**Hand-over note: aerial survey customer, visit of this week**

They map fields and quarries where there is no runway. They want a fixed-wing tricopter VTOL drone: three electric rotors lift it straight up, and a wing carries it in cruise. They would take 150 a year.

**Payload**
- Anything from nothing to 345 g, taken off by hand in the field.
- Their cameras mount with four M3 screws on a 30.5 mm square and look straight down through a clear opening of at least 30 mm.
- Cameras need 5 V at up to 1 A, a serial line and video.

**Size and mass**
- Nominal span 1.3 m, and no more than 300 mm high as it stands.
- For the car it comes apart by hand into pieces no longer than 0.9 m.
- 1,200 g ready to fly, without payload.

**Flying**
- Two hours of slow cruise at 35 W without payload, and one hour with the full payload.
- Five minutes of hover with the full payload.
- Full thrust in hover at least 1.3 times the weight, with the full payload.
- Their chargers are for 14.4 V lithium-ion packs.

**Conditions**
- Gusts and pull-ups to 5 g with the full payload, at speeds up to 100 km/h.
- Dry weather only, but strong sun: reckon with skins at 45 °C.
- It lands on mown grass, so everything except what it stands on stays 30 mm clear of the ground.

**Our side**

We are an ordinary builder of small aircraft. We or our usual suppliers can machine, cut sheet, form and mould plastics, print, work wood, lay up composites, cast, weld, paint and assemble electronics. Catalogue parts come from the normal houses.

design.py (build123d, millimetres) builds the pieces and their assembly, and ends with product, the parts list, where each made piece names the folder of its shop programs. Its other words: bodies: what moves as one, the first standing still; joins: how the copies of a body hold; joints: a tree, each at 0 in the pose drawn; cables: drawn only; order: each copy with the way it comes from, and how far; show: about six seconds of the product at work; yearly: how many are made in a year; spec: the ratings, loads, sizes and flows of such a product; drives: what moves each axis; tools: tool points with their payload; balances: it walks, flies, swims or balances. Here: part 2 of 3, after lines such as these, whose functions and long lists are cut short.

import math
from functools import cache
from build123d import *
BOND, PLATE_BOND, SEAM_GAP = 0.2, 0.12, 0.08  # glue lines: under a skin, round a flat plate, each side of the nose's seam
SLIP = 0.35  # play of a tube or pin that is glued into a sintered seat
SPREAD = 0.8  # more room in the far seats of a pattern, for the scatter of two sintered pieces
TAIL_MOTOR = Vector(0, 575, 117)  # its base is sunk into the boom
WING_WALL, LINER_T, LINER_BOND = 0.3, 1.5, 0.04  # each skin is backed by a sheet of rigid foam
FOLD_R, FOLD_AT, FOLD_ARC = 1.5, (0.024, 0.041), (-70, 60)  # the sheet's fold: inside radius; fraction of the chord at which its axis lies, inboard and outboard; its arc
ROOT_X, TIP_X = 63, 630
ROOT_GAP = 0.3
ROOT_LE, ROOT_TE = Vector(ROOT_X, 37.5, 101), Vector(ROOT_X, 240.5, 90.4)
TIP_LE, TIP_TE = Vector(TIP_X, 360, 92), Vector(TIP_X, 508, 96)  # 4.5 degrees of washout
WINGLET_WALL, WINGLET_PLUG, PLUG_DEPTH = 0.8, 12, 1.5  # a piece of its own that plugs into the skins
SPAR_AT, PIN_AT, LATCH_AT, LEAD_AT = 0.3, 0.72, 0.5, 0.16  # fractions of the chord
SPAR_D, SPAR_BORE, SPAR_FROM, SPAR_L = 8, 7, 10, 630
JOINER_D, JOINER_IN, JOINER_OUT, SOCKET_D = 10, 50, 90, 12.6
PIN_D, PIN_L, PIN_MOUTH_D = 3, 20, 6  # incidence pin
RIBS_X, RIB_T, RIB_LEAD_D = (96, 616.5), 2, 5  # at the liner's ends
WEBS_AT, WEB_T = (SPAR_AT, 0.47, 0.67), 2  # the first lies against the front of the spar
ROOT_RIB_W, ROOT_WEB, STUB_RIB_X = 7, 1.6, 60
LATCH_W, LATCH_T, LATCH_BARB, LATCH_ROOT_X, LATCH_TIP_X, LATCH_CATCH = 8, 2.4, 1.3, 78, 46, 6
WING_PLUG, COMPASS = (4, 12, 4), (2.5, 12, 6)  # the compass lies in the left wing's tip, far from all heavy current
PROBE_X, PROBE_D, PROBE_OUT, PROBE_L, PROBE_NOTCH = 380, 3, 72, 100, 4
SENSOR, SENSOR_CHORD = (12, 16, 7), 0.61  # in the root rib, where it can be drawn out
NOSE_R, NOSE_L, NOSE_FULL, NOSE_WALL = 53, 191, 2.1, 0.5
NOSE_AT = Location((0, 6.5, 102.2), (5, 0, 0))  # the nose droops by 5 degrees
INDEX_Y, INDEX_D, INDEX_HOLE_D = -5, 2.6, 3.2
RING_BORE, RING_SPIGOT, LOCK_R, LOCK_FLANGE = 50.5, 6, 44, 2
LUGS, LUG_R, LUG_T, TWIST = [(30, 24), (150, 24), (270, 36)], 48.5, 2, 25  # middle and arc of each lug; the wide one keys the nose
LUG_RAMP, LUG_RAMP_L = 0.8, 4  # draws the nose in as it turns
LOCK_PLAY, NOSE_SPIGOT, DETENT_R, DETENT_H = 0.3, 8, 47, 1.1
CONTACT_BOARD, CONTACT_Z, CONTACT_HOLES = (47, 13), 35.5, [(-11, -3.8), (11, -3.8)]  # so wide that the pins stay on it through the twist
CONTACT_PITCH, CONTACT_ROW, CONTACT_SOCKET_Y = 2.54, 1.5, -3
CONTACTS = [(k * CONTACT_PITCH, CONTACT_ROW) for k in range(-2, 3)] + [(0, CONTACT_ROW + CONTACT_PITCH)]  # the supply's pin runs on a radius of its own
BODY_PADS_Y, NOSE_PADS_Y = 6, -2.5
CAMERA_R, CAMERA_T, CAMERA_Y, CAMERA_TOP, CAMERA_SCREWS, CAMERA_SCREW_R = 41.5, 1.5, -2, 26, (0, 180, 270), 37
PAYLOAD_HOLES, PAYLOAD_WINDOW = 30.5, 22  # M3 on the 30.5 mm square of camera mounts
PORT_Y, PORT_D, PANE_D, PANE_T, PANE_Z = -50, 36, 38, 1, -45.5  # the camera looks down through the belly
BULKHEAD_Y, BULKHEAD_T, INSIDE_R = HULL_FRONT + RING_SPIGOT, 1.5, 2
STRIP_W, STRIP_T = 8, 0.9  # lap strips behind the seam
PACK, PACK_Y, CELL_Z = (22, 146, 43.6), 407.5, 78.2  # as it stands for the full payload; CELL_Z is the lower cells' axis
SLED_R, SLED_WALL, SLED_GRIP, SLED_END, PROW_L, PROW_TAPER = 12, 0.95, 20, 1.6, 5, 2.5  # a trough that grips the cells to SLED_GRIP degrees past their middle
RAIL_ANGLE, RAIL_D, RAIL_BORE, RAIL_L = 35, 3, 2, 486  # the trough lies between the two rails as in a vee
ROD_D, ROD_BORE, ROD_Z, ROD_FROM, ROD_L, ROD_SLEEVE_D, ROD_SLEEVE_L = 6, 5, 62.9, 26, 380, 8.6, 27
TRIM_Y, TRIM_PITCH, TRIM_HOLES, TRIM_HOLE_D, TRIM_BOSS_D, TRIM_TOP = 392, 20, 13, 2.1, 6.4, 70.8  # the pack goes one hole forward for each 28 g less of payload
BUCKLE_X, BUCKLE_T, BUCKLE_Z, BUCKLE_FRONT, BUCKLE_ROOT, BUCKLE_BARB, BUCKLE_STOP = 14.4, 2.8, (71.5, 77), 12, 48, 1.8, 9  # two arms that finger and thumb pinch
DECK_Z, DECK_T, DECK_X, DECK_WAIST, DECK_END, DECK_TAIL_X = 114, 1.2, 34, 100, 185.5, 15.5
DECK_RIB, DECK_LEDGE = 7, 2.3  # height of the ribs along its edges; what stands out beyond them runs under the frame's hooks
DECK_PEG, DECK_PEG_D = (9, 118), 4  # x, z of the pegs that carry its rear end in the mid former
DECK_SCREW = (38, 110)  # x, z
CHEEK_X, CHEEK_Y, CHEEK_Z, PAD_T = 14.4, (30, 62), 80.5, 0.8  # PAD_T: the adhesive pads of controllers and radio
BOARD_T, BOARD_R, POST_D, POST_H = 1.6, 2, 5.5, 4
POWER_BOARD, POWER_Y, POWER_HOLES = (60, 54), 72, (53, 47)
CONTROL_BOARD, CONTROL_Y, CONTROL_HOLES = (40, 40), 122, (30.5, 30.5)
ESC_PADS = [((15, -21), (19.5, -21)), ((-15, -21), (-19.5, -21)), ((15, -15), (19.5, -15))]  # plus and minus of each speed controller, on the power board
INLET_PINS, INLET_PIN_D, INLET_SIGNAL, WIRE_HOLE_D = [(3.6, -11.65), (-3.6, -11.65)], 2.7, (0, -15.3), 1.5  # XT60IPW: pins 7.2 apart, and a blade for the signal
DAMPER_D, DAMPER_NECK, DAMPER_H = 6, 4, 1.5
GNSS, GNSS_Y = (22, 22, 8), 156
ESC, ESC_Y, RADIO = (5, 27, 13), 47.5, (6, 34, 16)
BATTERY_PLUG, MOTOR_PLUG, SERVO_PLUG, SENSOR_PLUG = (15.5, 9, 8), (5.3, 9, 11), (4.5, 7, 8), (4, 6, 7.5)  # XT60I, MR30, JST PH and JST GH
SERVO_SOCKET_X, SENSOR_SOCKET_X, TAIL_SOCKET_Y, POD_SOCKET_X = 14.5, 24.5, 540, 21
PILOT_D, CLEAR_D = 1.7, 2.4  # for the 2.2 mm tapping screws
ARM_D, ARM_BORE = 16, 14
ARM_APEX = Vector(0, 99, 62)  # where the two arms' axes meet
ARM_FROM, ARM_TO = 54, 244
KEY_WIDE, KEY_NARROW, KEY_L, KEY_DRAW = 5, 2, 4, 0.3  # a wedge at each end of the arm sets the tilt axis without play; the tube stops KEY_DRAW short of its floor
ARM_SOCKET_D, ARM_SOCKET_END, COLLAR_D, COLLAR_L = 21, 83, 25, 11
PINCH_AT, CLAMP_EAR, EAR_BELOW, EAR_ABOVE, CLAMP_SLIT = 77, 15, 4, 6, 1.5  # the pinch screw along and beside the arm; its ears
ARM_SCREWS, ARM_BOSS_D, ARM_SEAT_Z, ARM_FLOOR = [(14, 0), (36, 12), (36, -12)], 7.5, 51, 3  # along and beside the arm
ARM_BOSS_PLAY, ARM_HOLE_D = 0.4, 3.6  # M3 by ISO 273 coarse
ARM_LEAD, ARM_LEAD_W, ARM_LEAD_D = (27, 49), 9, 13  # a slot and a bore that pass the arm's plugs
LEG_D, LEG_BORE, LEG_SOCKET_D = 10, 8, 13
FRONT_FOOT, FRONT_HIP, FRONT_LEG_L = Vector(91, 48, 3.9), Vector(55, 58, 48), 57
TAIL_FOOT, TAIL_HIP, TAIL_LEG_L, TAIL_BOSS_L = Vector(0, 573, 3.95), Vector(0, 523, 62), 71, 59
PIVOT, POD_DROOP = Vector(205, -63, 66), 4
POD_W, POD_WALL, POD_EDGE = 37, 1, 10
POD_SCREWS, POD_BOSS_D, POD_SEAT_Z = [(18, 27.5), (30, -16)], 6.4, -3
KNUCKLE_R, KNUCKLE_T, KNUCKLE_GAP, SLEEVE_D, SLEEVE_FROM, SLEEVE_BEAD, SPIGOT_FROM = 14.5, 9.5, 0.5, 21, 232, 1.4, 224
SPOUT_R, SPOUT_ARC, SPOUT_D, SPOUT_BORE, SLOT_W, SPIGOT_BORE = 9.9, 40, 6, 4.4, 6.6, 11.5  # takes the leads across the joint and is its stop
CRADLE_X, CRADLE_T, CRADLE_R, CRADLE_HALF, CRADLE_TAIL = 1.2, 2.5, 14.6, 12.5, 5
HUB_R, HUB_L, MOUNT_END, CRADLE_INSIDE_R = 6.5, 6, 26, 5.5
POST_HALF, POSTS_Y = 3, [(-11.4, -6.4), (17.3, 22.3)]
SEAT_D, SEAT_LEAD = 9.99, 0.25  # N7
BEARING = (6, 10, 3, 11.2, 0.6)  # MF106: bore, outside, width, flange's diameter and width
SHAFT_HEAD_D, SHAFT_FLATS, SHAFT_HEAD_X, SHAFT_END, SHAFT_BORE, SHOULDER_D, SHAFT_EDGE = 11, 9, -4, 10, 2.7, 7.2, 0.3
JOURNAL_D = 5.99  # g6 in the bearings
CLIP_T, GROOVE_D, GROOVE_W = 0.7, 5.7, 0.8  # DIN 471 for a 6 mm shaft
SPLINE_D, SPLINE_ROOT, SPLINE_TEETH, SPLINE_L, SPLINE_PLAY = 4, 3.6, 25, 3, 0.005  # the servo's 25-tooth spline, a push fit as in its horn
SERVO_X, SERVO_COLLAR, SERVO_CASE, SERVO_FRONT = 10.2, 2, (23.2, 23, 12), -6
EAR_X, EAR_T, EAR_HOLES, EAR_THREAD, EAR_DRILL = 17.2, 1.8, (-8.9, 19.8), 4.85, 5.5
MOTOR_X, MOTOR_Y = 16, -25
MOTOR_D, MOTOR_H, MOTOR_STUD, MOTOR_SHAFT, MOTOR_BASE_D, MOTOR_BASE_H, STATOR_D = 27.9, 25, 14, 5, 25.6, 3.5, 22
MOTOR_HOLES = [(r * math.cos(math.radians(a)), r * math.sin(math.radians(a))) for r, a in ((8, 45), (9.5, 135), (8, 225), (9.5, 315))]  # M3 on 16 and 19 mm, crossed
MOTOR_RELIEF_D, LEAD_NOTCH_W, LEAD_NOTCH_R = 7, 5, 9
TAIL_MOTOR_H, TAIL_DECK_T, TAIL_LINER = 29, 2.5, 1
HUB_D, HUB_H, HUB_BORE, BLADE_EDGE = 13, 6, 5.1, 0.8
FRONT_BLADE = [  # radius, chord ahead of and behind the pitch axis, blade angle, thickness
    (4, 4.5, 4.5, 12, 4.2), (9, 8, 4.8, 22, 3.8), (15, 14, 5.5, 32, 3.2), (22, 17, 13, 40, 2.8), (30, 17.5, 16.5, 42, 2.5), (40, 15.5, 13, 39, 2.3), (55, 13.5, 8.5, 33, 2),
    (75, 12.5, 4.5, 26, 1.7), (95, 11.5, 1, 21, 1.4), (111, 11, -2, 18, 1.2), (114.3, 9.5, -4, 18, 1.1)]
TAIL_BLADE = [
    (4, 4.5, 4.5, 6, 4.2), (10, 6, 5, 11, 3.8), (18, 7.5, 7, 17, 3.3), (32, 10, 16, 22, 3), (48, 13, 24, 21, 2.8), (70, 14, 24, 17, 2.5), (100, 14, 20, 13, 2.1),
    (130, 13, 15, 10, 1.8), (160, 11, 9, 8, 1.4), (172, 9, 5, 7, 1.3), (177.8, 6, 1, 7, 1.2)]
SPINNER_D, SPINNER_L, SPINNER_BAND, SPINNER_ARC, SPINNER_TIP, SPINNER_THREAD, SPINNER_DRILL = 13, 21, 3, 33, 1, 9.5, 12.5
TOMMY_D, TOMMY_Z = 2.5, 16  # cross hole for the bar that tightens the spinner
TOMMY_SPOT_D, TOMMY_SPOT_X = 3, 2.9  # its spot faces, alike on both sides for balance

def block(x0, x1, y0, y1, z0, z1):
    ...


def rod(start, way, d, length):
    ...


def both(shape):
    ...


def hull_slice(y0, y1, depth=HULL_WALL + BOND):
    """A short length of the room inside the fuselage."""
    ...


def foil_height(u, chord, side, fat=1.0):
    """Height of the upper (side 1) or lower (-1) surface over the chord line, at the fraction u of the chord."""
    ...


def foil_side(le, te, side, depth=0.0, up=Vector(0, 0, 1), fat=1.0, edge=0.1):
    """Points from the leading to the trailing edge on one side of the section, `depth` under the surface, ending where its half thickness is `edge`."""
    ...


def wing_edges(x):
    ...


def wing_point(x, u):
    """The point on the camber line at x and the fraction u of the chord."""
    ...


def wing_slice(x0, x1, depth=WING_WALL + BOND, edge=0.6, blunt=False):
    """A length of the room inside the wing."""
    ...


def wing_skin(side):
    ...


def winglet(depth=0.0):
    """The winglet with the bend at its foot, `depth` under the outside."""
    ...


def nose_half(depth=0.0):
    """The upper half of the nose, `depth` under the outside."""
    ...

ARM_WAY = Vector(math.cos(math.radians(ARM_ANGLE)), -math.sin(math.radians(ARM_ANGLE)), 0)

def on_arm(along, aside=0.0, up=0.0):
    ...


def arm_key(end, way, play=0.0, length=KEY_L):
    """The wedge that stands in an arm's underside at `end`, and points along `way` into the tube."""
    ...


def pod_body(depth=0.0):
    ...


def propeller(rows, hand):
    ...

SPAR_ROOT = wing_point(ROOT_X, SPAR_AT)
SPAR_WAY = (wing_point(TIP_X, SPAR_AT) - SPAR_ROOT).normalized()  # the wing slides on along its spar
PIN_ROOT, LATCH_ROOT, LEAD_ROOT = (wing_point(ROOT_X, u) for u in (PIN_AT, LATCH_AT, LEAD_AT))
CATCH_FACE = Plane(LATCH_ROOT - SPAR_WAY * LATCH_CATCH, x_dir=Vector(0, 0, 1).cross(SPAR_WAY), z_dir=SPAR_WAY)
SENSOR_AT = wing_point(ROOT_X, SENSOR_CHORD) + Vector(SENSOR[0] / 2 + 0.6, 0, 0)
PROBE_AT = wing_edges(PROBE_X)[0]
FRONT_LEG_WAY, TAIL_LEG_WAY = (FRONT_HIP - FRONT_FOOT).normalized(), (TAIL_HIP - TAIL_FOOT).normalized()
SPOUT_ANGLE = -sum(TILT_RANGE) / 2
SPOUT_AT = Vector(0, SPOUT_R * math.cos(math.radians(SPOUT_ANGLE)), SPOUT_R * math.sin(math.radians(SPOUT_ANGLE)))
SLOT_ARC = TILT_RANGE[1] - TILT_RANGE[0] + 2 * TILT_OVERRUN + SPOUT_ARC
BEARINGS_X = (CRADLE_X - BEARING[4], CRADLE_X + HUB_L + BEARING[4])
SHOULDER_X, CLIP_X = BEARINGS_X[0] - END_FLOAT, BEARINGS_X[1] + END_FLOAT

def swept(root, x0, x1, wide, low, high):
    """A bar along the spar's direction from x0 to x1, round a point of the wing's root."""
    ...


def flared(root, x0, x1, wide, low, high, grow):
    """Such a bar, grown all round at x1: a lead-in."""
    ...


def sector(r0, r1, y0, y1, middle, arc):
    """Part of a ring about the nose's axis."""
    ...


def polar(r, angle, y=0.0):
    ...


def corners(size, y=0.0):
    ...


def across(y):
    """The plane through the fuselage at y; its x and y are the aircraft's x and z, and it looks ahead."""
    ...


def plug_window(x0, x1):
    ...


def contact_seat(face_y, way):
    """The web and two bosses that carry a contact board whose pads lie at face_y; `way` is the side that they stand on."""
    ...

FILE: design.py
def make_battery_latch():
    """The rod's handle. The bulkhead is caught between its plate and the barbs of its two arms."""
    plate, catch, inner = BULKHEAD_Y - 0.05, BULKHEAD_Y + BULKHEAD_T + 0.25, BUCKLE_X - BUCKLE_T
    with BuildPart() as latch:
        with BuildSketch(Plane.XY.offset(BUCKLE_Z[0])):
            Polygon((0, BUCKLE_ROOT), (inner - 1.5, BUCKLE_ROOT), (inner, BUCKLE_ROOT - 1.5), (inner, BUCKLE_FRONT), (BUCKLE_X + 1, BUCKLE_FRONT), (BUCKLE_X + 1, BUCKLE_FRONT + 1.5), (BUCKLE_X, BUCKLE_FRONT + 2.5),
                    (BUCKLE_X, catch), (BUCKLE_X + BUCKLE_BARB, catch), (BUCKLE_X + BUCKLE_BARB, catch + 1), (BUCKLE_X, catch + 6),
                    (BUCKLE_X, BUCKLE_ROOT + 2), (BUCKLE_X - 2.5, BUCKLE_ROOT + 6), (0, BUCKLE_ROOT + 6), align=None)
            mirror(about=Plane.YZ)
        extrude(amount=BUCKLE_Z[1] - BUCKLE_Z[0])
        add(rod((0, plate - SLED_END, ROD_Z), (0, 1, 0), ROD_SLEEVE_D, BUCKLE_ROOT + 6 - plate + SLED_END))
        chamfer(latch.edges().filter_by(GeomType.CIRCLE).sort_by(Axis.Y)[-1], 0.5)
        add(block(-2, 2, BUCKLE_ROOT - 2, BUCKLE_ROOT + 5, ROD_Z, BUCKLE_Z[1]))
        add(block(-0.6, 0.6, plate - 1, BUCKLE_ROOT, ROD_Z, BUCKLE_Z[0]))
        add(block(-BUCKLE_STOP, BUCKLE_STOP, plate - SLED_END, plate, ROD_Z, BUCKLE_Z[1]))  # also stops the arms when they are pinched
        add(rod((0, ROD_FROM, ROD_Z), (0, 1, 0), ROD_D + SLIP, 40), mode=Mode.SUBTRACT)
    return latch.part


def make_avionics_tray():
    """A ribbed deck: screwed to the bulkhead, hooked down at the rear main former, and pegged into the mid former."""
    top, front = DECK_Z + DECK_T, BULKHEAD_Y - 2
    edge = lambda inset: [(DECK_X - inset, front), (DECK_X - inset, DECK_WAIST), (DECK_TAIL_X - inset, DECK_END)]
    outline = lambda half: [*half, *[(-x, y) for x, y in half[::-1]]]
    with BuildPart() as tray:
        with BuildSketch(Plane.XY.offset(DECK_Z)):
            Polygon(*outline(edge(0)), align=None)
            for y, size in ((front, (19, 36)), (POWER_Y - 2, (21, 50)), (CONTROL_Y, (30, 22)), (DECK_END - 10, (20, 11))):
                with Locations((0, y)):
                    RectangleRounded(*size, 4, mode=Mode.SUBTRACT)
            for y, long in ((54.3, 14.6), (79, 24)):  # the controllers' leads go down through the first
                with Locations((19, y), (-19, y)):
                    RectangleRounded(9, long, 2, mode=Mode.SUBTRACT)
            with Locations((-SENSOR_SOCKET_X, front + 6)):
                Circle(1.5, mode=Mode.SUBTRACT)  # for the antenna
        extrude(amount=DECK_T)
        with BuildSketch(Plane.XY.offset(top)):
            Polygon(*outline(edge(DECK_LEDGE)), align=None)
            Polygon(*outline(edge(DECK_LEDGE + DECK_T)), align=None, mode=Mode.SUBTRACT)
            with Locations((0, DECK_END - DECK_T / 2)):
                Rectangle(2 * (DECK_TAIL_X - DECK_LEDGE), DECK_T)
        extrude(amount=DECK_RIB)
        with BuildSketch(Plane.XY.offset(top)):  # cross ribs under the flight controller's posts
            with Locations((0, CONTROL_Y)):
                with GridLocations(0, CONTROL_HOLES[1], 1, 2):
                    Rectangle(2 * DECK_X, DECK_T)
            Polygon(*outline(edge(DECK_LEDGE + DECK_T / 2)), align=None, mode=Mode.INTERSECT)
        extrude(amount=POST_H - 0.5)
        with BuildPart():
            add(block(CHEEK_X - DECK_T, CHEEK_X, *CHEEK_Y, CHEEK_Z, top))
            with BuildSketch(across(CHEEK_Y[1] + DECK_T)):
                Polygon((CHEEK_X - DECK_T, CHEEK_Z), (CHEEK_X + 1, CHEEK_Z), (DECK_X - 6, DECK_Z), (CHEEK_X - DECK_T, DECK_Z), align=None)
            extrude(amount=DECK_T)
            with BuildSketch(across(BULKHEAD_Y)):
                SlotCenterPoint((DECK_SCREW[0] - 3, DECK_SCREW[1] + 3), DECK_SCREW, 6.5)
                with Locations(DECK_SCREW):
                    Circle(CLEAR_D / 2, mode=Mode.SUBTRACT)
            extrude(amount=BULKHEAD_Y - front)
            add(rod((DECK_PEG[0], DECK_END, DECK_PEG[1]), (0, 1, 0), DECK_PEG_D, 4))
            add(Solid.make_cone(DECK_PEG_D / 2, 0.5, 4, Plane((DECK_PEG[0], DECK_END + 4, DECK_PEG[1]), z_dir=(0, 1, 0))))
            mirror(about=Plane.YZ)
        for x, y in corners(POWER_HOLES, POWER_Y) + corners(CONTROL_HOLES, CONTROL_Y):
            add(rod((x, y, top), (0, 0, 1), POST_D, POST_H))
            add(rod((x, y, DECK_Z), (0, 0, 1), PILOT_D, 8), mode=Mode.SUBTRACT)
    return tray.part


def board(size, *drills):
    with BuildPart() as bare:
        with BuildSketch():
            RectangleRounded(*size, BOARD_R)
            for places, d in drills:
                with Locations(*places):
                    Circle(d / 2, mode=Mode.SUBTRACT)
        extrude(amount=BOARD_T)
    return bare.part


def make_power_board():
    with BuildPart() as bare:
        add(board(POWER_BOARD, (corners(POWER_HOLES), CLEAR_D), (INLET_PINS, INLET_PIN_D), ([at for pair in ESC_PADS for at in pair], WIRE_HOLE_D)))
        with BuildSketch():
            with Locations(INLET_SIGNAL):
                SlotOverall(2, 1)
        extrude(amount=BOARD_T, mode=Mode.SUBTRACT)
    return bare.part


def make_flight_controller():
    return board(CONTROL_BOARD, (corners(CONTROL_HOLES), DAMPER_NECK))


def make_contact_board():
    return board(CONTACT_BOARD, (CONTACT_HOLES, CLEAR_D))


# Nose


def nose_shell():
    """Lies as the upper one does."""
    with BuildPart() as shell:
        add(nose_half())
        add(nose_half(NOSE_WALL), mode=Mode.SUBTRACT)
        add(block(-60, 60, -NOSE_L, -SEAM_GAP, SEAM_GAP, 60), mode=Mode.INTERSECT)
    return shell.part


def make_nose_lower_shell():
    with BuildPart() as shell:
        add(nose_shell())
        add(rod((0, PORT_Y, 0), (0, 0, 1), PORT_D, 60), mode=Mode.SUBTRACT)
    return shell.part


def make_nose_upper_shell():
    with BuildPart() as shell:
        add(nose_shell())
        add(rod((0, INDEX_Y, 0), (0, 0, 1), INDEX_HOLE_D, 60), mode=Mode.SUBTRACT)
    return shell.part


def make_nose_seam_strip():
    """Both nose shells lap on it."""
    with BuildPart() as strip:
        add(nose_half(NOSE_WALL + BOND))
        add(nose_half(NOSE_WALL + BOND + STRIP_T), mode=Mode.SUBTRACT)
        add(block(-60, 60, -NOSE_L, -NOSE_SPIGOT - 2.5, 0, STRIP_W / 2), mode=Mode.INTERSECT)
        mirror(about=Plane.XY)
    return strip.part


def make_window_frame():
    """Lies in the nose's belly round the camera's port, and gives the pane a flat seat."""
    with BuildPart() as frame:
        add(rod((0, PORT_Y, PANE_Z + PANE_T + 0.2), (0, 0, -1), PANE_D + 3, 12))
        add(nose_half(NOSE_WALL + BOND).mirror(Plane.XY), mode=Mode.INTERSECT)
        add([rod((0, PORT_Y, 0), (0, 0, -1), PORT_D - 0.5, 60), rod((0, PORT_Y, PANE_Z), (0, 0, 1), PANE_D + SLIP, 5)], mode=Mode.SUBTRACT)
    return frame.part


def make_nose_ring():
    outer, collar, lug_y = NOSE_R - NOSE_WALL - BOND, LOCK_R - LOCK_PLAY, LOCK_FLANGE + LOCK_PLAY - 0.05
    with BuildPart() as ring:
        with BuildSketch():
            Polygon((collar - 1.8, lug_y + LUG_T), (collar - 1.8, -2), (outer - 1.4, -2), (outer - 1.4, -NOSE_SPIGOT - 2), (outer - 0.1, -NOSE_SPIGOT - 2), (outer, -0.05), (collar, -0.05), (collar, lug_y + LUG_T - 0.5), (collar - 0.5, lug_y + LUG_T), align=None)
        revolve(axis=Axis.Y)
        for lug, arc in LUGS:
            add(sector(collar - 1, LUG_R, lug_y, lug_y + LUG_T, lug, arc))
            with BuildSketch(Plane(polar(collar, lug + arc / 2, lug_y), x_dir=polar(1, lug + arc / 2 + 90), z_dir=polar(1, lug + arc / 2))):
                Polygon((-1.25 * LUG_RAMP_L, -LUG_RAMP / 4), (LUG_RAMP_L / 4, -LUG_RAMP / 4), (LUG_RAMP_L / 4, 1.25 * LUG_RAMP), align=None)
            extrude(amount=LUG_R - collar + 1, mode=Mode.SUBTRACT)
        add(contact_seat(NOSE_PADS_Y, -1) + block(-12, 12, -9, -8.2, 48, 50))
        add(block(-1.5, 1.5, -9.5, -1, 48, 51.3))
        add(rod((0, INDEX_Y, outer - 1), (0, 0, 1), INDEX_D, 2))
        for angle in CAMERA_SCREWS:
            add(sector(CAMERA_SCREW_R - 3, outer - 0.7, CAMERA_Y - 1.6, CAMERA_Y, angle, 14))
            add(rod(polar(CAMERA_SCREW_R, angle, CAMERA_Y), (0, -1, 0), POST_D, 6.5))
            add(rod(polar(CAMERA_SCREW_R, angle, CAMERA_Y), (0, -1, 0), PILOT_D, 7), mode=Mode.SUBTRACT)
        add(Solid.make_cone(1.6, 0.6, DETENT_H + 0.3, Plane(polar(DETENT_R, 90), z_dir=(0, -1, 0))), mode=Mode.SUBTRACT)  # the detent drops in here
    return ring.part


def make_camera_plate():
    with BuildPart() as plate:
        with BuildSketch() as outline:
            Circle(CAMERA_R)
            split(bisect_by=Plane.XZ.offset(-CAMERA_TOP))
            fillet(outline.vertices().group_by(Axis.Y)[-1], 4)
            Circle(PAYLOAD_WINDOW / 2, mode=Mode.SUBTRACT)
            with Locations(*corners((PAYLOAD_HOLES, PAYLOAD_HOLES))):
                Circle(3.4 / 2, mode=Mode.SUBTRACT)
            with Locations(*[(p.X, p.Z) for p in (polar(CAMERA_SCREW_R, a) for a in CAMERA_SCREWS)]):
                Circle(CLEAR_D / 2, mode=Mode.SUBTRACT)
            with Locations((25, 0), (-25, 0), (0, -25)):
                Circle(7, mode=Mode.SUBTRACT)
        extrude(amount=CAMERA_T)
    return plate.part




def probe_notch():
    return rod(PROBE_AT + Vector(0, 1.5, -20), (0, 0, 1), PROBE_NOTCH, 40) + block(PROBE_X - PROBE_NOTCH / 2, PROBE_X + PROBE_NOTCH / 2, PROBE_AT.Y - 5, PROBE_AT.Y + 1.5, PROBE_AT.Z - 20, PROBE_AT.Z + 20)


def left_skin(side):
    with BuildPart() as skin:
        add(wing_skin(side))
        add(probe_notch(), mode=Mode.SUBTRACT)
    return skin.part


def make_left_upper_skin():
    return left_skin(1)


def make_left_lower_skin():
    return left_skin(-1)


def make_right_upper_skin():
    return mirror(wing_skin(1), about=Plane.YZ)


def make_right_lower_skin():
    return mirror(wing_skin(-1), about=Plane.YZ)


@cache
def make_left_winglet():
    start = TIP_X - WINGLET_PLUG
    with BuildPart() as tip:
        add([winglet(), wing_slice(start, TIP_X + 0.3, edge=0.5)])
        add(wing_slice(start - 1, TIP_X - 0.6, PLUG_DEPTH, 0.4, True), mode=Mode.SUBTRACT)
        add(wing_slice(TIP_X - 2, TIP_X + 2.5, PLUG_DEPTH + 0.7, 0.4, True), mode=Mode.SUBTRACT)
        add(winglet(WINGLET_WALL), mode=Mode.SUBTRACT)
        add(swept(SPAR_ROOT, start + 0.5, TIP_X - 1.5, 14, -20, 20) & wing_slice(start, TIP_X, 1))
        add(rod(SPAR_ROOT + SPAR_WAY * SPAR_FROM, SPAR_WAY, SPAR_D + SLIP, SPAR_L + 0.5), mode=Mode.SUBTRACT)
    return tip.part


def make_right_winglet():
    return mirror(make_left_winglet(), about=Plane.YZ)


@cache
def make_left_root_rib():
    face = ROOT_X + ROOT_GAP / 2
    across = CATCH_FACE.x_dir * (LATCH_W * SPAR_WAY.X - 0.4)
    hook = [CATCH_FACE.origin - across / 2 - SPAR_WAY * back - Vector(0, 0, LATCH_T / 2 + down) for back, down in ((0.2, -0.5), (0.2, LATCH_BARB), (1.2, LATCH_BARB), (6, 0), (6, -0.5))]
    with BuildPart() as rib:
        add(wing_slice(face, face + ROOT_RIB_W))
        add(wing_slice(face + ROOT_WEB, face + ROOT_RIB_W + 1, PLUG_DEPTH, 0.4, True), mode=Mode.SUBTRACT)
        add(swept(SPAR_ROOT, face + 1, face + 12, SOCKET_D + 1.5, -SOCKET_D / 2, SOCKET_D / 2))
        add(swept(PIN_ROOT, face + 1, face + 11, 7, -3, 3))
        add(swept(LATCH_ROOT, face + 1, LATCH_ROOT_X + 2, LATCH_W + 4.5, -3.5, 4))
        add(swept(LATCH_ROOT, face - 1, LATCH_ROOT_X, LATCH_W + 1.4, -LATCH_T / 2 - 0.7, LATCH_T / 2 + LATCH_BARB + 0.3), mode=Mode.SUBTRACT)
        latch = (LATCH_W, -LATCH_T / 2, LATCH_T / 2)  # a finger through the belly lifts it
        add([swept(LATCH_ROOT, LATCH_TIP_X + 2, LATCH_ROOT_X + 1, *latch), flared(LATCH_ROOT, LATCH_TIP_X + 2, LATCH_TIP_X, *latch, -0.8)])
        add(Solid.extrude(Face(Wire.make_polygon(hook)), across))
        add(rod(SPAR_ROOT - SPAR_WAY * 5, SPAR_WAY, JOINER_D + SLIP, 30), mode=Mode.SUBTRACT)
        add(rod(PIN_ROOT - SPAR_WAY * 5, SPAR_WAY, PIN_D + SLIP, 5 + PIN_L / 2), mode=Mode.SUBTRACT)
        add(plug_window(face - 1, face + 5), mode=Mode.SUBTRACT)
        with Locations((face, SENSOR_AT.Y, SENSOR_AT.Z)):
            Box(ROOT_RIB_W, SENSOR[1] + 2.4, SENSOR[2] + 2.4, align=(Align.MIN, Align.CENTER, Align.CENTER))
            Box(2 * SENSOR[0], SENSOR[1] + SLIP, SENSOR[2] + SLIP, mode=Mode.SUBTRACT)
    return rib.part


def make_right_root_rib():
    return mirror(make_left_root_rib(), about=Plane.YZ)


def rib(number):
    """Lies in its own x and y, which are the aircraft's y and z; left and right ones are alike."""
    x = RIBS_X[number - 1]
    le, te = wing_edges(x)
    flat = lambda p: (p.Y, p.Z)
    upper, lower = ([flat(p) for p in foil_side(le, te, side, WING_WALL + BOND, edge=0.8)[2:]] for side in (1, -1))
    spar = (JOINER_D if number == 1 else SPAR_D) + 0.2
    with BuildPart() as plate:
        with BuildSketch():
            with BuildLine():
                Spline(lower)
                Line(lower[-1], upper[-1])
                Spline(upper[::-1])
                Line(upper[0], lower[0])
            make_face()
            with Locations(flat(wing_point(x, SPAR_AT))):
                SlotOverall((spar + RIB_T * SPAR_WAY.Y) / SPAR_WAY.X, spar, mode=Mode.SUBTRACT)
            with Locations(flat(wing_point(x, LEAD_AT))):
                Circle(RIB_LEAD_D / 2, mode=Mode.SUBTRACT)
            with Locations(flat(wing_point(x, sum(WEBS_AT[1:]) / 2))):
                SlotOverall(0.15 * (te.Y - le.Y), 0.032 * (te.Y - le.Y), mode=Mode.SUBTRACT)
        extrude(amount=RIB_T / 2, both=True)
    return plate.part


def make_rib_1():
    return rib(1)


def make_rib_2():
    return rib(2)


def web_ends(number):
    """The lower and upper corner of a web, at its inner and at its outer end."""
    first = number == 1
    inner = (SPAR_ROOT + SPAR_WAY * JOINER_OUT).X + 4 if first else RIBS_X[0] + (RIB_T + WEB_T / 2) / 2
    ends = []
    for x in (inner, RIBS_X[1] - (RIB_T + WEB_T / 2) / 2):
        le, te = wing_edges(x)
        u = WEBS_AT[number - 1] - first * (SPAR_D + WEB_T + LINER_BOND) / 2 / SPAR_WAY.X / (te.Y - le.Y)
        ends.append([le + (te - le) * u + Vector(0, 0, foil_height(u, (te - le).length, side) - side * (WING_WALL + LINER_T + 2 * LINER_BOND)) for side in (-1, 1)])
    return ends


def web_plane(number, s=1):
    (start, _), (end, _) = web_ends(number)
    along = Vector(s * (end.X - start.X), end.Y - start.Y, 0).normalized()
    return Plane((s * start.X, start.Y, start.Z), x_dir=along, z_dir=along.cross(Vector(0, 0, 1)))


def web(number):
    """A tapered strip that ties the liner's two faces together; left and right ones are alike."""
    inner, outer = web_ends(number)
    with BuildPart() as strip:
        with BuildSketch():
            Polygon(*[tuple(web_plane(number).to_local_coords(corner))[:2] for corner in (inner[0], *outer, inner[1])], align=None)
        extrude(amount=WEB_T / 2, both=True)
    return strip.part


def make_web_1():
    return web(1)


def make_web_2():
    return web(2)


def make_web_3():
    return web(3)


def liner_slice(x0, x1, depth, edge):
    """The room inside the liner's outer or inner face. Both bend round one axis, which is swept like the leading edge."""
    radius = WING_WALL + LINER_BOND + LINER_T + FOLD_R - depth
    sweep = math.atan2(TIP_LE.Y - ROOT_LE.Y, TIP_X - ROOT_X)
    sections = []
    for x, u in zip((x0, x1), FOLD_AT):
        fold = Edge.make_ellipse(radius / math.cos(sweep), radius, Plane(wing_point(x, u), (0, -1, 0), (-1, 0, 0)), *FOLD_ARC)
        lower, upper = (Edge.make_spline([fold @ at, *foil_side(*wing_edges(x), side, depth, edge=edge)[4:]]) for at, side in ((0, -1), (1, 1)))
        sections.append(Wire([fold, upper, Edge.make_line(upper @ 1, lower @ 1), lower]))
    return Solid.make_loft(sections, True)


@cache
def liner():
    """One sheet, folded behind the leading edge and bevelled at the trailing edge. It backs both seams, the front one through a bead of glue."""
    start, end = RIBS_X[0] + RIB_T / 2, RIBS_X[1] - RIB_T / 2
    with BuildPart() as sheet:
        add(liner_slice(start, end, WING_WALL + LINER_BOND, 0.35))
        add(liner_slice(start - 1, end + 1, WING_WALL + LINER_BOND + LINER_T, 0.1), mode=Mode.SUBTRACT)
    return sheet.part


def make_left_liner():
    with BuildPart() as sheet:
        add(liner())
        add(block(PROBE_X - 4.2, PROBE_X + 4.2, PROBE_AT.Y + 6.8, PROBE_AT.Y + 22.2, 0, 200), mode=Mode.SUBTRACT)  # for the probe's sleeve
        add(rod(PROBE_AT - Vector(0, PROBE_OUT, 0), (0, 1, 0), PROBE_D + SLIP, PROBE_L), mode=Mode.SUBTRACT)
    return sheet.part


def make_right_liner():
    return mirror(liner(), about=Plane.YZ)


def make_probe_sleeve():
    with BuildPart() as sleeve:
        add(wing_slice(PROBE_X - 4, PROBE_X + 4) & block(0, 700, PROBE_AT.Y + 7, PROBE_AT.Y + 22, 0, 200))
        add(rod(PROBE_AT, (0, 1, 0), PROBE_D + SLIP, 30), mode=Mode.SUBTRACT)
    return sleeve.part


# Arms and pods


@cache
def make_left_arm_fitting():
    floor = ARM_SEAT_Z - ARM_FLOOR
    arm = Plane(ARM_APEX, x_dir=ARM_WAY, z_dir=(0, 0, 1))
    mouth = FRONT_FOOT + FRONT_LEG_WAY * (FRONT_LEG_L - 13)
    seats, pocket, (pilot, slotted, clear) = arm.offset(ARM_SEAT_Z - ARM_APEX.Z), ARM_BOSS_D + ARM_BOSS_PLAY, ARM_SCREWS
    with BuildPart() as fitting:
        with BuildSketch(arm.offset(floor - ARM_APEX.Z)) as saddle:
            Polygon((8, -5), (32, -18), (43, -18), (55, -7), (55, 7), (43, 18), (32, 18), (8, 5), align=None)
            fillet(saddle.vertices(), 3)
        extrude(amount=22)
        chamfer(fitting.edges().group_by(Axis.Z)[0], 1.5)
        add(rod(on_arm(44), ARM_WAY, ARM_SOCKET_D, ARM_SOCKET_END - 44))
        add(hull_slice(40, 112, -0.3), mode=Mode.SUBTRACT)
        with BuildPart() as collar:
            add(rod(on_arm(ARM_SOCKET_END - COLLAR_L), ARM_WAY, COLLAR_D, COLLAR_L - 1))
            chamfer(collar.edges().filter_by(GeomType.CIRCLE), 1)
        with BuildSketch(arm.offset(-EAR_BELOW)):
            with Locations((PINCH_AT, CLAMP_EAR - 3)):
                SlotOverall(14, 8, rotation=90)
        extrude(amount=EAR_BELOW + EAR_ABOVE)
        add(rod(mouth, FRONT_LEG_WAY, LEG_SOCKET_D, 23))
        add(rod(mouth, FRONT_LEG_WAY, LEG_D + SLIP, 13), mode=Mode.SUBTRACT)
        add(rod(on_arm(ARM_FROM - KEY_DRAW), ARM_WAY, ARM_D + 0.2, 40), mode=Mode.SUBTRACT)
        add(Solid.make_cone(ARM_D / 2, ARM_D / 2 + 0.6, 0.6, Plane(on_arm(ARM_SOCKET_END - 0.6), z_dir=ARM_WAY)), mode=Mode.SUBTRACT)
        add(arm_key(on_arm(ARM_FROM), ARM_WAY, 0.02))
        add(block(ARM_SOCKET_END - 18, ARM_SOCKET_END + 1, 0, 25, -CLAMP_SLIT / 2, CLAMP_SLIT / 2).moved(arm.location), mode=Mode.SUBTRACT)  # slit
        add([rod(on_arm(PINCH_AT, CLAMP_EAR), (0, 0, 1), PILOT_D, 7), rod(on_arm(PINCH_AT, CLAMP_EAR), (0, 0, -1), CLEAR_D, 7)], mode=Mode.SUBTRACT)
        add(rod(on_arm(ARM_LEAD[0]), ARM_WAY, ARM_LEAD_D, ARM_FROM + KEY_L + 1 - ARM_LEAD[0]), mode=Mode.SUBTRACT)
        with BuildSketch(seats):  # on the frame's three bosses: the first pocket locates, the slot clocks, the third stands clear
            with Locations(pilot):
                Circle(pocket / 2)
            with Locations(slotted):
                SlotCenterToCenter(SPREAD, pocket, rotation=math.degrees(math.atan2(slotted[1] - pilot[1], slotted[0] - pilot[0])))
            with Locations(clear):
                Circle((pocket + SPREAD) / 2)
        extrude(amount=30, mode=Mode.SUBTRACT)
        with BuildSketch(seats):
            with Locations(*ARM_SCREWS):
                Circle(ARM_HOLE_D / 2)
        extrude(amount=-5, mode=Mode.SUBTRACT)
    return fitting.part


def make_right_arm_fitting():
    return mirror(make_left_arm_fitting(), about=Plane.YZ)


def spout_section(width):
    with BuildSketch(Plane.YZ) as section:
        SlotArc(Edge.make_circle(SPOUT_R, start_angle=SPOUT_ANGLE - SPOUT_ARC / 2, end_angle=SPOUT_ANGLE + SPOUT_ARC / 2), width)
    return section.sketch


def lead_way(start, end):
    """The leads' way through the knuckle: round from `start` to `end` on the arm's axis, then a smooth funnel into the spout."""
    mouth = [spout_section(SPOUT_BORE).wire() @ (k / 32) for k in range(32)]
    spokes = [(p - SPOUT_AT - ARM_WAY * (p - SPOUT_AT).dot(ARM_WAY)).normalized() * SPIGOT_BORE / 2 for p in mouth]
    rings = [[at + spoke for spoke in spokes] for at in (start, end)] + [[p + Vector(x, 0, 0) for p in mouth] for x in (-1, 6)]
    return Solid.make_loft([Wire([Edge.make_spline(ring, periodic=True, parameters=list(range(len(ring) + 1)))]) for ring in rings], True)


@cache
def make_left_knuckle():
    """Origin on the tilt axis, in the pod's inboard face."""
    end, spout_end = on_arm(ARM_TO) - PIVOT, CRADLE_X + CRADLE_T + 1
    along = lambda s: end + ARM_WAY * (s - ARM_TO)
    with BuildPart() as knuckle:
        with BuildSketch():
            with BuildLine():
                Polyline((-KNUCKLE_T, 4), (-KNUCKLE_T, 0), (-KNUCKLE_GAP, 0), (-KNUCKLE_GAP, KNUCKLE_R), (-3.5, KNUCKLE_R))
                RadiusArc((-3.5, KNUCKLE_R), (-KNUCKLE_T, 4), -12.5)
            make_face()
        revolve(axis=Axis.X)
        with BuildPart() as sleeve:
            add(rod(along(SLEEVE_FROM), ARM_WAY, SLEEVE_D, 25))
            fillet(sleeve.edges().filter_by(GeomType.CIRCLE).sort_by(Axis.X)[-1], 8)
            chamfer(sleeve.edges().filter_by(GeomType.CIRCLE).sort_by(Axis.X)[0], 0.7)
            with Locations(Plane(along(SLEEVE_FROM + 1.5 * SLEEVE_BEAD), z_dir=ARM_WAY)):
                Torus((SLEEVE_D - SLEEVE_BEAD) / 2, SLEEVE_BEAD)  # bead round the mouth
            split(bisect_by=Plane.YZ.offset(-KNUCKLE_GAP), keep=Keep.BOTTOM)
        add(rod(along(ARM_TO + KEY_DRAW), -ARM_WAY, ARM_D + SLIP, 30), mode=Mode.SUBTRACT)
        add(rod(along(SPIGOT_FROM), ARM_WAY, ARM_BORE - SLIP, ARM_TO - SPIGOT_FROM + 1))
        extrude(Pos(-1, 0, 0) * spout_section(SPOUT_D), amount=spout_end + 1, dir=(1, 0, 0))
        add(arm_key(end, -ARM_WAY, 0.02))
        add(lead_way(along(SPIGOT_FROM - 1), along(ARM_TO + 1)), mode=Mode.SUBTRACT)
        with BuildSketch(Plane.YZ.offset(SHAFT_HEAD_X)):
            Circle((SHAFT_HEAD_D + SLIP) / 2)
            Rectangle(SHAFT_FLATS + SLIP, 20, mode=Mode.INTERSECT)
        extrude(amount=5, mode=Mode.SUBTRACT)
        add(rod((0, 0, 0), (-1, 0, 0), 2.9, 12), mode=Mode.SUBTRACT)
    return knuckle.part

def make_right_knuckle():
    return mirror(make_left_knuckle(), about=Plane.YZ)


def spline_outline(grow=0.0):
    step = math.pi / SPLINE_TEETH
    return [(((SPLINE_D, SPLINE_ROOT)[k % 2] / 2 + grow) * math.cos(k * step), ((SPLINE_D, SPLINE_ROOT)[k % 2] / 2 + grow) * math.sin(k * step)) for k in range(2 * SPLINE_TEETH)]


def make_pivot_shaft():
    """Its z is the pod's x."""
    seat, r = SHOULDER_X, JOURNAL_D / 2
    with BuildPart() as shaft:
        with BuildSketch(Plane.XZ):
            Polygon((0, SHAFT_HEAD_X), (SHAFT_HEAD_D / 2 - SHAFT_EDGE, SHAFT_HEAD_X), (SHAFT_HEAD_D / 2, SHAFT_HEAD_X + SHAFT_EDGE), (SHAFT_HEAD_D / 2, -KNUCKLE_GAP), (SHOULDER_D / 2, -KNUCKLE_GAP), (SHOULDER_D / 2, seat), (r, seat),
                    (r, CLIP_X), (GROOVE_D / 2, CLIP_X), (GROOVE_D / 2, CLIP_X + GROOVE_W), (r, CLIP_X + GROOVE_W), (r, SHAFT_END - SHAFT_EDGE), (r - SHAFT_EDGE, SHAFT_END), (0, SHAFT_END), align=None)
        revolve(axis=Axis.Z)
        Box(SHAFT_FLATS, 20, 40, mode=Mode.INTERSECT)
        Hole(SHAFT_BORE / 2)
        with BuildSketch(Plane.XY.offset(SERVO_X - SPLINE_L)):
            Polygon(*spline_outline(SPLINE_PLAY), align=None)
        extrude(amount=SPLINE_L, mode=Mode.SUBTRACT)
    return shaft.part


def cradle_outline():
    with BuildSketch() as outline:
        Circle(CRADLE_R)
        with Locations((MOTOR_Y / 2, 0)):
            Rectangle(-MOTOR_Y, 2 * CRADLE_HALF)
        with Locations((POSTS_Y[1][1] / 2, 0)):
            Rectangle(POSTS_Y[1][1], 2 * CRADLE_TAIL)
        fillet(outline.vertices().filter_by_position(Axis.X, -10, 15), CRADLE_INSIDE_R)
    return outline.sketch


def cradle_hub():
    with BuildSketch() as hub:
        Circle(HUB_R)
        with Locations((POSTS_Y[0][0] / 2, 0)):
            Rectangle(-POSTS_Y[0][0], 2 * POST_HALF)
        fillet(hub.vertices().filter_by_position(Axis.X, -7, -4), CRADLE_INSIDE_R)
    return hub.sketch


def cradle_slot():
    with BuildSketch() as slot:
        SlotArc(Edge.make_circle(SPOUT_R, start_angle=-SLOT_ARC / 2, end_angle=SLOT_ARC / 2), SLOT_W)
    return slot.sketch


def make_motor_cradle():
    """Its x, y and z are the pod's y, z and x."""
    floor = CRADLE_X + CRADLE_T
    with BuildPart() as cradle:
        extrude(Pos(0, 0, CRADLE_X) * cradle_outline(), amount=CRADLE_T)
        extrude(Pos(0, 0, floor) * cradle_hub(), amount=HUB_L - CRADLE_T)
        add([block(y0, y1, -POST_HALF, POST_HALF, floor, EAR_X) for y0, y1 in POSTS_Y])
        add(block(MOTOR_Y, MOTOR_Y + CRADLE_T, -CRADLE_HALF, CRADLE_HALF, floor, MOUNT_END))
        extrude(cradle_slot(), amount=EAR_X, mode=Mode.SUBTRACT)
        Hole(SEAT_D / 2)
        chamfer(cradle.edges().filter_by(GeomType.CIRCLE).filter_by(lambda edge: abs(edge.radius - SEAT_D / 2) < 0.001), SEAT_LEAD)
        with Locations(*[(y, 0, EAR_X) for y in EAR_HOLES]):
            Hole(2 / 2, EAR_THREAD)  # M2
            Hole(1.6 / 2, EAR_DRILL)
        with BuildSketch(Plane((MOTOR_Y, 0, MOTOR_X), x_dir=(0, 0, 1), z_dir=(1, 0, 0))):
            Circle(MOTOR_RELIEF_D / 2)
            with Locations(*[(x, -z) for x, z in MOTOR_HOLES]):
                Circle(3.4 / 2)
            with Locations((0, LEAD_NOTCH_R + 5), (0, -LEAD_NOTCH_R - 5)):
                SlotOverall(10, LEAD_NOTCH_W, rotation=90)
        extrude(amount=CRADLE_T, mode=Mode.SUBTRACT)
    return cradle.part


def pod_shell(side):
    """The upper (1) or lower (-1) shell of the left pod; the two are screwed together round the cradle."""
    with BuildPart() as fittings:
        add(block(0.5, CRADLE_X + CRADLE_T + 1.2, MOTOR_Y + CRADLE_T + SLIP / 2, -10, CRADLE_HALF - 2, 20))
        add(block(0.5, CRADLE_X + CRADLE_T + 1.2, 17, POSTS_Y[1][1] + 1.5, CRADLE_TAIL - 1.5, 20))
        add(block(CRADLE_X - SLIP / 2, CRADLE_X + CRADLE_T + SLIP / 2, MOTOR_Y, 0, 0, CRADLE_HALF), mode=Mode.SUBTRACT)
        add(block(CRADLE_X - SLIP / 2, CRADLE_X + CRADLE_T + SLIP / 2, 0, POSTS_Y[1][1] + SLIP / 2, 0, CRADLE_TAIL), mode=Mode.SUBTRACT)
        add([rod((x, y, 0), (0, 0, 1), POD_BOSS_D, 20) for x, y in POD_SCREWS])
    with BuildPart() as shell:
        add(pod_body() - pod_body(POD_WALL))
        split(bisect_by=Plane.XY, keep=Keep.TOP if side > 0 else Keep.BOTTOM)
        add((fittings.part if side > 0 else fittings.part.mirror(Plane.XY)) & pod_body(POD_WALL / 2))
        add(rod((-1, 0, 0), (1, 0, 0), 2 * SPOUT_R + SLOT_W + 0.6, 1 + CRADLE_X), mode=Mode.SUBTRACT)
        add(rod((MOTOR_X, MOTOR_Y, 0), (0, -1, 0), MOTOR_D + 1.2, 20), mode=Mode.SUBTRACT)
        add(block(-1, MOTOR_X, MOTOR_Y - 20, MOTOR_Y - 1, -8, 8), mode=Mode.SUBTRACT)  # lets air in behind the motor
        for x, y in POD_SCREWS:
            if side > 0:
                add(rod((x, y, 0), (0, 0, 1), PILOT_D, 8.5), mode=Mode.SUBTRACT)
            else:
                add([rod((x, y, 0), (0, 0, -1), CLEAR_D, 5), rod((x, y, POD_SEAT_Z), (0, 0, -1), 4.7, 20)], mode=Mode.SUBTRACT)
    return shell.part


def make_left_pod_top():
    return pod_shell(1)


def make_left_pod_bottom():
    return pod_shell(-1)


def make_right_pod_top():
    return mirror(pod_shell(1), about=Plane.YZ)


def make_right_pod_bottom():
    return mirror(pod_shell(-1), about=Plane.YZ)


# Rotors


def make_front_propeller():
    return propeller(FRONT_BLADE, 1)  # 9 x 9 inch; both front ones have the same hand


def make_tail_propeller():
    return propeller(TAIL_BLADE, -1)  # 14 x 5.5 inch


def make_spinner():
    with BuildPart() as spinner:
        with BuildSketch(Plane.XZ):
            with BuildLine():
                Polyline((SPINNER_TIP, SPINNER_L), (0, SPINNER_L), (0, 0), (SPINNER_D / 2, 0), (SPINNER_D / 2, SPINNER_BAND))
                RadiusArc((SPINNER_D / 2, SPINNER_BAND), (SPINNER_TIP, SPINNER_L), -SPINNER_ARC)
            make_face()
        revolve(axis=Axis.Z)
        add(rod((0, 0, 0), (0, 0, 1), MOTOR_SHAFT, SPINNER_THREAD), mode=Mode.SUBTRACT)  # M5
        add(rod((0, 0, 0), (0, 0, 1), 4.2, SPINNER_DRILL), mode=Mode.SUBTRACT)
        add(both(rod((TOMMY_SPOT_X, 0, TOMMY_Z), (1, 0, 0), TOMMY_SPOT_D, SPINNER_D)), mode=Mode.SUBTRACT)
        add(rod((-SPINNER_D, 0, TOMMY_Z), (1, 0, 0), TOMMY_D, 2 * SPINNER_D), mode=Mode.SUBTRACT)
    return spinner.part


def make_tail_spinner():
    return make_spinner()  # with a left-hand thread, which the clockwise rotor draws tight


# Bought parts


def tube(d, bore, length):
    with BuildPart() as stock:
        with BuildSketch():
            Circle(d / 2)
            Circle(bore / 2, mode=Mode.SUBTRACT)
        extrude(amount=length)
    return stock.part


def make_arm():
    """Lies along x, with a tapered notch under each end."""
    length = ARM_TO - ARM_FROM
    with BuildPart() as arm:
        add(tube(ARM_D, ARM_BORE, length).rotate(Axis.Y, 90))
        add([arm_key(Vector(x, 0, 0), (way, 0, 0), length=KEY_L + 0.5) for x, way in ((0, 1), (length, -1))], mode=Mode.SUBTRACT)
    return arm.part


def make_battery_rod():
    with BuildPart() as bar:
        add(tube(ROD_D, ROD_BORE, ROD_L))
        add([rod((-ROD_D, 0, TRIM_Y - ROD_FROM - k * TRIM_PITCH), (1, 0, 0), TRIM_HOLE_D, 2 * ROD_D) for k in range(TRIM_HOLES)], mode=Mode.SUBTRACT)
    return bar.part


def make_foot():
    with BuildPart() as foot:
        with Locations((0, 0, -1)):
            Cylinder(LEG_D / 2, 2)
        fillet(foot.edges().group_by(Axis.Z)[0], 1.95)
        add(rod((0, 0, 0), (0, 0, 1), LEG_BORE + 0.5, 6))
    return foot.part


def make_air_probe():
    with BuildPart() as probe:
        add(tube(PROBE_D, 1.2, PROBE_L))
        fillet(probe.edges().group_by(Axis.Z)[0].sort_by(SortBy.RADIUS)[-1], 0.8)
    return probe.part


def motor_base(high):
    with BuildPart() as base:
        with BuildSketch():
            Circle(MOTOR_BASE_D / 2)
            with PolarLocations(MOTOR_BASE_D / 2, 4):
                Circle(4.3, mode=Mode.SUBTRACT)
        extrude(amount=MOTOR_BASE_H)
        add(rod((0, 0, 0), (0, 0, 1), 8.8, high - 3))  # bearing tube
        with Locations(*MOTOR_HOLES):
            Hole(3 / 2)
        Hole(2.3)
    return base.part


def motor_windings(high):
    with BuildPart() as stator:
        with Locations((0, 0, high / 2 + 0.5)):
            Cylinder(STATOR_D / 2, high - 13)
            Cylinder(STATOR_D / 2 - 1, high - 7.5)
            Hole(4.4)
            with PolarLocations(9.2, 12):
                Box(6.6, 0.9, high, mode=Mode.SUBTRACT)
    return stator.part


def motor_bell(high):
    with BuildPart() as bell:
        add(tube(MOTOR_D, STATOR_D + 0.5, high - MOTOR_BASE_H - 2).moved(Location((0, 0, MOTOR_BASE_H + 0.5))))
        with BuildSketch(Plane.XY.offset(high - 2.5)):
            Circle(MOTOR_D / 2)
            Circle(STATOR_D / 2 + 0.25, mode=Mode.SUBTRACT)
            Circle(5.5)
            with PolarLocations(8, 5):
                Rectangle(8, 1.6)  # spokes
        extrude(amount=1.5)
        chamfer(bell.edges().group_by(Axis.Z)[-1].sort_by(SortBy.LENGTH)[-1], 0.9)
        add([rod((0, 0, high - 2.5), (0, 0, 1), 11, 2.5), rod((0, 0, 0.5), (0, 0, 1), 4.4, high - 1), rod((0, 0, high), (0, 0, 1), MOTOR_SHAFT, MOTOR_STUD)])
    return bell.part


def make_servo_case():
    """Lies as the cradle does."""
    high, long, wide = SERVO_CASE
    with BuildPart() as case:
        add(block(SERVO_FRONT, SERVO_FRONT + long, -wide / 2, wide / 2, SERVO_X + SERVO_COLLAR, SERVO_X + SERVO_COLLAR + high))
        add(block(EAR_HOLES[0] - 2.4, EAR_HOLES[1] + 2.4, -wide / 2, wide / 2, EAR_X, EAR_X + EAR_T))
        fillet(case.edges().filter_by(Axis.Z).group_by(Axis.X)[0] + case.edges().filter_by(Axis.Z).group_by(Axis.X)[-1], 1)
        add(rod((0, 0, SERVO_X), (0, 0, 1), 11, SERVO_COLLAR))
        add(rod((0, 0, SERVO_X), (0, 0, 1), SPLINE_D + 0.2, 4), mode=Mode.SUBTRACT)
        with Locations(*[(y, 0) for y in EAR_HOLES]):
            Hole(2.2 / 2)
    return case.part


def make_servo_output():
    with BuildPart() as output:
        with BuildSketch(Plane.XY.offset(SERVO_X - SPLINE_L)):
            Polygon(*spline_outline(), align=None)
        extrude(amount=SPLINE_L)
        add(rod((0, 0, SERVO_X), (0, 0, 1), SPLINE_D + 0.1, 3.95))
        add(rod((0, 0, SERVO_X - SPLINE_L), (0, 0, 1), 2.5, 5.5), mode=Mode.SUBTRACT)
    return output.part


def make_bearing_outer():
    _, outside, width, flange, lip = BEARING
    return tube(outside, 8.1, width) + tube(flange, 8.1, lip)


def make_bearing_inner():
    return tube(8, BEARING[0], BEARING[2])


def make_circlip():
    with BuildPart() as clip:
        with BuildSketch():
            with Locations((0, 0.3)):
                Circle(3.9)
            with Locations((-1.5, -4), (1.5, -4)):
                Circle(1.3)
                Circle(0.55, mode=Mode.SUBTRACT)
            Circle(GROOVE_D / 2, mode=Mode.SUBTRACT)
            with Locations((0, -4)):
                Rectangle(0.6, 5, mode=Mode.SUBTRACT)
        extrude(amount=CLIP_T)
    return clip.part


def make_battery_pack():
    """Four 21700 cells, two on two, with their protection board, in shrink wrap."""
    with BuildPart() as pack:
        with BuildSketch(Plane.XZ):
            with Locations((0, PACK[2] / 2)):
                with GridLocations(0, PACK[2] - PACK[0], 1, 2):
                    Circle(PACK[0] / 2)
                Rectangle(PACK[0] - 3, PACK[2] - PACK[0])
        extrude(amount=-PACK[1])
    return pack.part


def module(size, radius=1.0):
    with BuildPart() as unit:
        Box(*size)
        fillet(unit.edges().filter_by(Axis.Y), radius)
    return unit.part


def padded(size):
    """A module with its adhesive pad, which looks towards -x."""
    with BuildPart() as unit:
        add(module(size))
        with Locations((-size[0] / 2, 0, 0)):
            Box(PAD_T, size[1] - 3, size[2] - 3, align=(Align.MAX, Align.CENTER, Align.CENTER))
    return unit.part


def socket(size):
    """Its mouth lies at the origin and looks ahead."""
    wide, long, high = size
    with BuildPart() as housing:
        Box(wide, long, high, align=(Align.CENTER, Align.MIN, Align.CENTER))
        Box(wide - 1.6, long / 2 + 0.5, high - 1.6, align=(Align.CENTER, Align.MIN, Align.CENTER), mode=Mode.SUBTRACT)
    return housing.part


def plug(size):
    wide, long, high = size
    with BuildPart() as housing:
        Box(wide - 0.2, long, high, align=(Align.CENTER, Align.MAX, Align.CENTER))
        Box(wide - 1.6, long / 2, high - 1.57, align=(Align.CENTER, Align.MIN, Align.CENTER))  # a little tight in its socket
    return housing.part


def make_speed_controller():
    with BuildPart() as unit:
        add(padded(ESC))
        with Locations((0, -ESC[1] / 2 - MOTOR_PLUG[1], 0)):
            add(socket(MOTOR_PLUG))
    return unit.part


def make_gnss():
    with BuildPart() as unit:
        Box(GNSS[0], GNSS[1], GNSS[2] / 2, align=(Align.CENTER, Align.CENTER, Align.MIN))
        Box(18, 18, GNSS[2], align=(Align.CENTER, Align.CENTER, Align.MIN))  # ceramic patch
    return unit.part


def make_spring_contacts():
    """Drawn as fitted; the pins stand 1 mm further out when free."""
    with BuildPart() as strip:
        with Locations((0, CONTACT_ROW + CONTACT_PITCH / 2)):
            Box(5 * CONTACT_PITCH, 2 * CONTACT_PITCH, 4, align=(Align.CENTER, Align.CENTER, Align.MAX))
        with Locations(*CONTACTS):
            Cylinder(0.5, BODY_PADS_Y - NOSE_PADS_Y, align=(Align.CENTER, Align.CENTER, Align.MAX))
    return strip.part


def make_battery_socket():
    wide, long, high = BATTERY_PLUG
    with BuildPart() as housing:
        Box(wide, 2 * long - 2, high)
        add(block(-wide / 2 + 1, wide / 2 - 1, -long, 0, -high / 2 + 1, high / 2 - 1), mode=Mode.SUBTRACT)
    return housing.part


def make_battery_plug():
    wide, long, high = BATTERY_PLUG
    with BuildPart() as housing:
        add(block(-wide / 2, wide / 2, 2 - 2 * long, 1 - long, -high / 2, high / 2))
        add(block(-wide / 2 + 0.985, wide / 2 - 0.985, 1 - long, -0.5, -high / 2 + 1, high / 2 - 1))  # a little tight in its socket
    return housing.part


def insert(d):
    with BuildPart() as bush:
        add(rod((0, 0, 0), (0, 0, -1), d + 1, 4))
        Hole(d / 2)
    return bush.part


def make_damper():
    with BuildPart() as damper:
        add(tube(DAMPER_D, 2.3, BOARD_T + 2 * DAMPER_H))
        add(tube(DAMPER_D + 1, DAMPER_NECK, BOARD_T).moved(Location((0, 0, DAMPER_H))), mode=Mode.SUBTRACT)
    return damper.part


def screw(d, length, head, high, key=0.0):
    with BuildPart() as bolt:
        add(rod((0, 0, 0), (0, 0, 1), head, high))
        fillet(bolt.edges().group_by(Axis.Z)[-1], high * 0.7)
        add(rod((0, 0, 0), (0, 0, -1), d, length))
        with BuildSketch(Plane.XY.offset(high)):
            if key:
                RegularPolygon(key / 2, 6, major_radius=False)
            else:
                Rectangle(0.5 * head, 0.5)
                Rectangle(0.5, 0.5 * head)
        extrude(amount=-0.6 * high, mode=Mode.SUBTRACT)
    return bolt.part


# Places. s is 1 on the left and -1 on the right; copies 1 are left, 2 right, 3 at the tail.
SIDES = (1, -1)


def sided(point, s):
    point = Vector(point)
    return Vector(s * point.X, point.Y, point.Z)


def facing(origin, z_dir, x_dir=None):
    return Plane(origin, x_dir=x_dir, z_dir=z_dir).location


def pod_at(s, droop=POD_DROOP):
    return Location(sided(PIVOT, s), (droop, 0, 0))


def axis_at(s, droop=POD_DROOP):
    """z outward along the tilt axis, x aft."""
    return pod_at(s, droop) * facing((0, 0, 0), (s, 0, 0), (0, 1, 0))


def point(place, x=0.0, y=0.0, z=0.0):
    return (place * Pos(x, y, z)).position


def way(place, x, y, z):
    return point(place, x, y, z) - place.position


def on_servo(s, y, side, size):
    """A pod's sockets stick on its servo's upper (1) and lower (-1) flank."""
    return pod_at(s) * Pos(s * POD_SOCKET_X, y, side * (SERVO_CASE[2] + size[0]) / 2)


def on_deck(x, size):
    """Sockets along the deck's front edge, where a hand reaches them when the nose is off."""
    return Pos(x, BULKHEAD_Y, DECK_Z + DECK_T + size[0] / 2) * FLAT


FLIP, FLAT, ABOUT = Rot(180, 0, 0), Rot(0, 90, 0), Rot(0, 0, 180)
MOTORS = [axis_at(s) * facing((MOTOR_Y, 0, MOTOR_X), (-1, 0, 0), (0, 0, 1)) for s in SIDES] + [Location(TAIL_MOTOR)]
HUBS = [m * Pos(0, 0, high + HUB_H / 2) * Rot(0, 0, turn) for m, high, turn in zip(MOTORS, (MOTOR_H, MOTOR_H, TAIL_MOTOR_H), (-2, -4, 0))]
PADS = [NOSE_AT * facing((0, y, CONTACT_Z), (0, s, 0), (-s, 0, 0)) for y, s in ((BODY_PADS_Y, 1), (NOSE_PADS_Y, -1))]
CAMERA_AT = NOSE_AT * facing((0, CAMERA_Y + CAMERA_T, 0), (0, -1, 0), (1, 0, 0))
POST_TOP = DECK_Z + DECK_T + POST_H
SOCKET_AT = Vector(0, POWER_Y - POWER_BOARD[1] / 2 + 7, POST_TOP + BOARD_T + BATTERY_PLUG[2] / 2)
ESCS = [Vector(s * (CHEEK_X + PAD_T + ESC[0] / 2), ESC_Y, z) for s, z in ((1, 87), (-1, 87), (1, 104))]
ESC_PLACES = [Location(at, (0, 180 * (at.X < 0), 0)) for at in ESCS]
MOTOR_SOCKETS = [on_servo(s, 0, -1, MOTOR_PLUG) * FLAT for s in SIDES] + [Pos(0, TAIL_SOCKET_Y, TAIL_MOTOR.Z + MOTOR_PLUG[0] / 2) * ABOUT * FLAT]
MOTOR_PLUGS = [place * Pos(0, -ESC[1] / 2 - MOTOR_PLUG[1], 0) for place in ESC_PLACES] + MOTOR_SOCKETS
SERVO_PLUGS = [on_deck(s * SERVO_SOCKET_X, SERVO_PLUG) for s in SIDES] + [on_servo(s, 2, 1, SERVO_PLUG) * ABOUT * FLAT for s in SIDES]
SENSOR_PLUG_AT = on_deck(SENSOR_SOCKET_X, SENSOR_PLUG)
RADIO_AT = Vector(-CHEEK_X - PAD_T - RADIO[0] / 2, 44.5, 102.5)
LEGS = [(sided(FRONT_FOOT, s), sided(FRONT_LEG_WAY, s)) for s in SIDES] + [(TAIL_FOOT, TAIL_LEG_WAY)]

if __name__ == "__main__":
    ribs, webs = [make_rib_1(), make_rib_2()], [make_web_1(), make_web_2(), make_web_3()]
    rib_at = lambda k, s: facing((s * RIBS_X[k], 0, 0), (1, 0, 0), (0, 1, 0))
    spar_at = lambda root, along, s: facing(sided(root + SPAR_WAY * along, s), sided(SPAR_WAY, s))
    spar, joiner, pin = tube(SPAR_D, SPAR_BORE, SPAR_L), tube(JOINER_D, SPAR_D + 0.1, JOINER_IN + JOINER_OUT), Solid.make_cylinder(PIN_D / 2, PIN_L)
    arm, front_leg, foot = make_arm(), tube(LEG_D, LEG_BORE, FRONT_LEG_L), make_foot()
    cradle, shaft, circlip, outer, inner = make_motor_cradle(), make_pivot_shaft(), make_circlip(), make_bearing_outer(), make_bearing_inner()
    bearings = [Pos(0, 0, BEARINGS_X[0]), Pos(0, 0, BEARINGS_X[1]) * FLIP]
    servo, output = make_servo_case(), make_servo_output()
    base, windings, bell = motor_base(MOTOR_H), motor_windings(MOTOR_H), motor_bell(MOTOR_H)
    front_propeller, spinner = make_front_propeller(), make_spinner()
    contact_board, damper, esc, wing_plug = make_contact_board(), make_damper(), make_speed_controller(), module(WING_PLUG, 0.5)
    short_tapping, long_tapping = screw(2.2, 6.5, 4.2, 1.8), screw(2.2, 9.5, 4.2, 1.8)
    m3_screw, arm_screw, servo_screw, pivot_screw = screw(3, 6, 5.7, 1.65, 2), screw(3, 8, 5.7, 1.65, 2), screw(2, 6, 4, 1.6), screw(2.5, 20, 4.7, 1.3, 1.5)
    arm_insert, rail = insert(3), tube(RAIL_D, RAIL_BORE, RAIL_L)
    motor_plug, motor_socket, servo_plug, servo_socket = plug(MOTOR_PLUG), socket(MOTOR_PLUG), plug(SERVO_PLUG), socket(SERVO_PLUG)
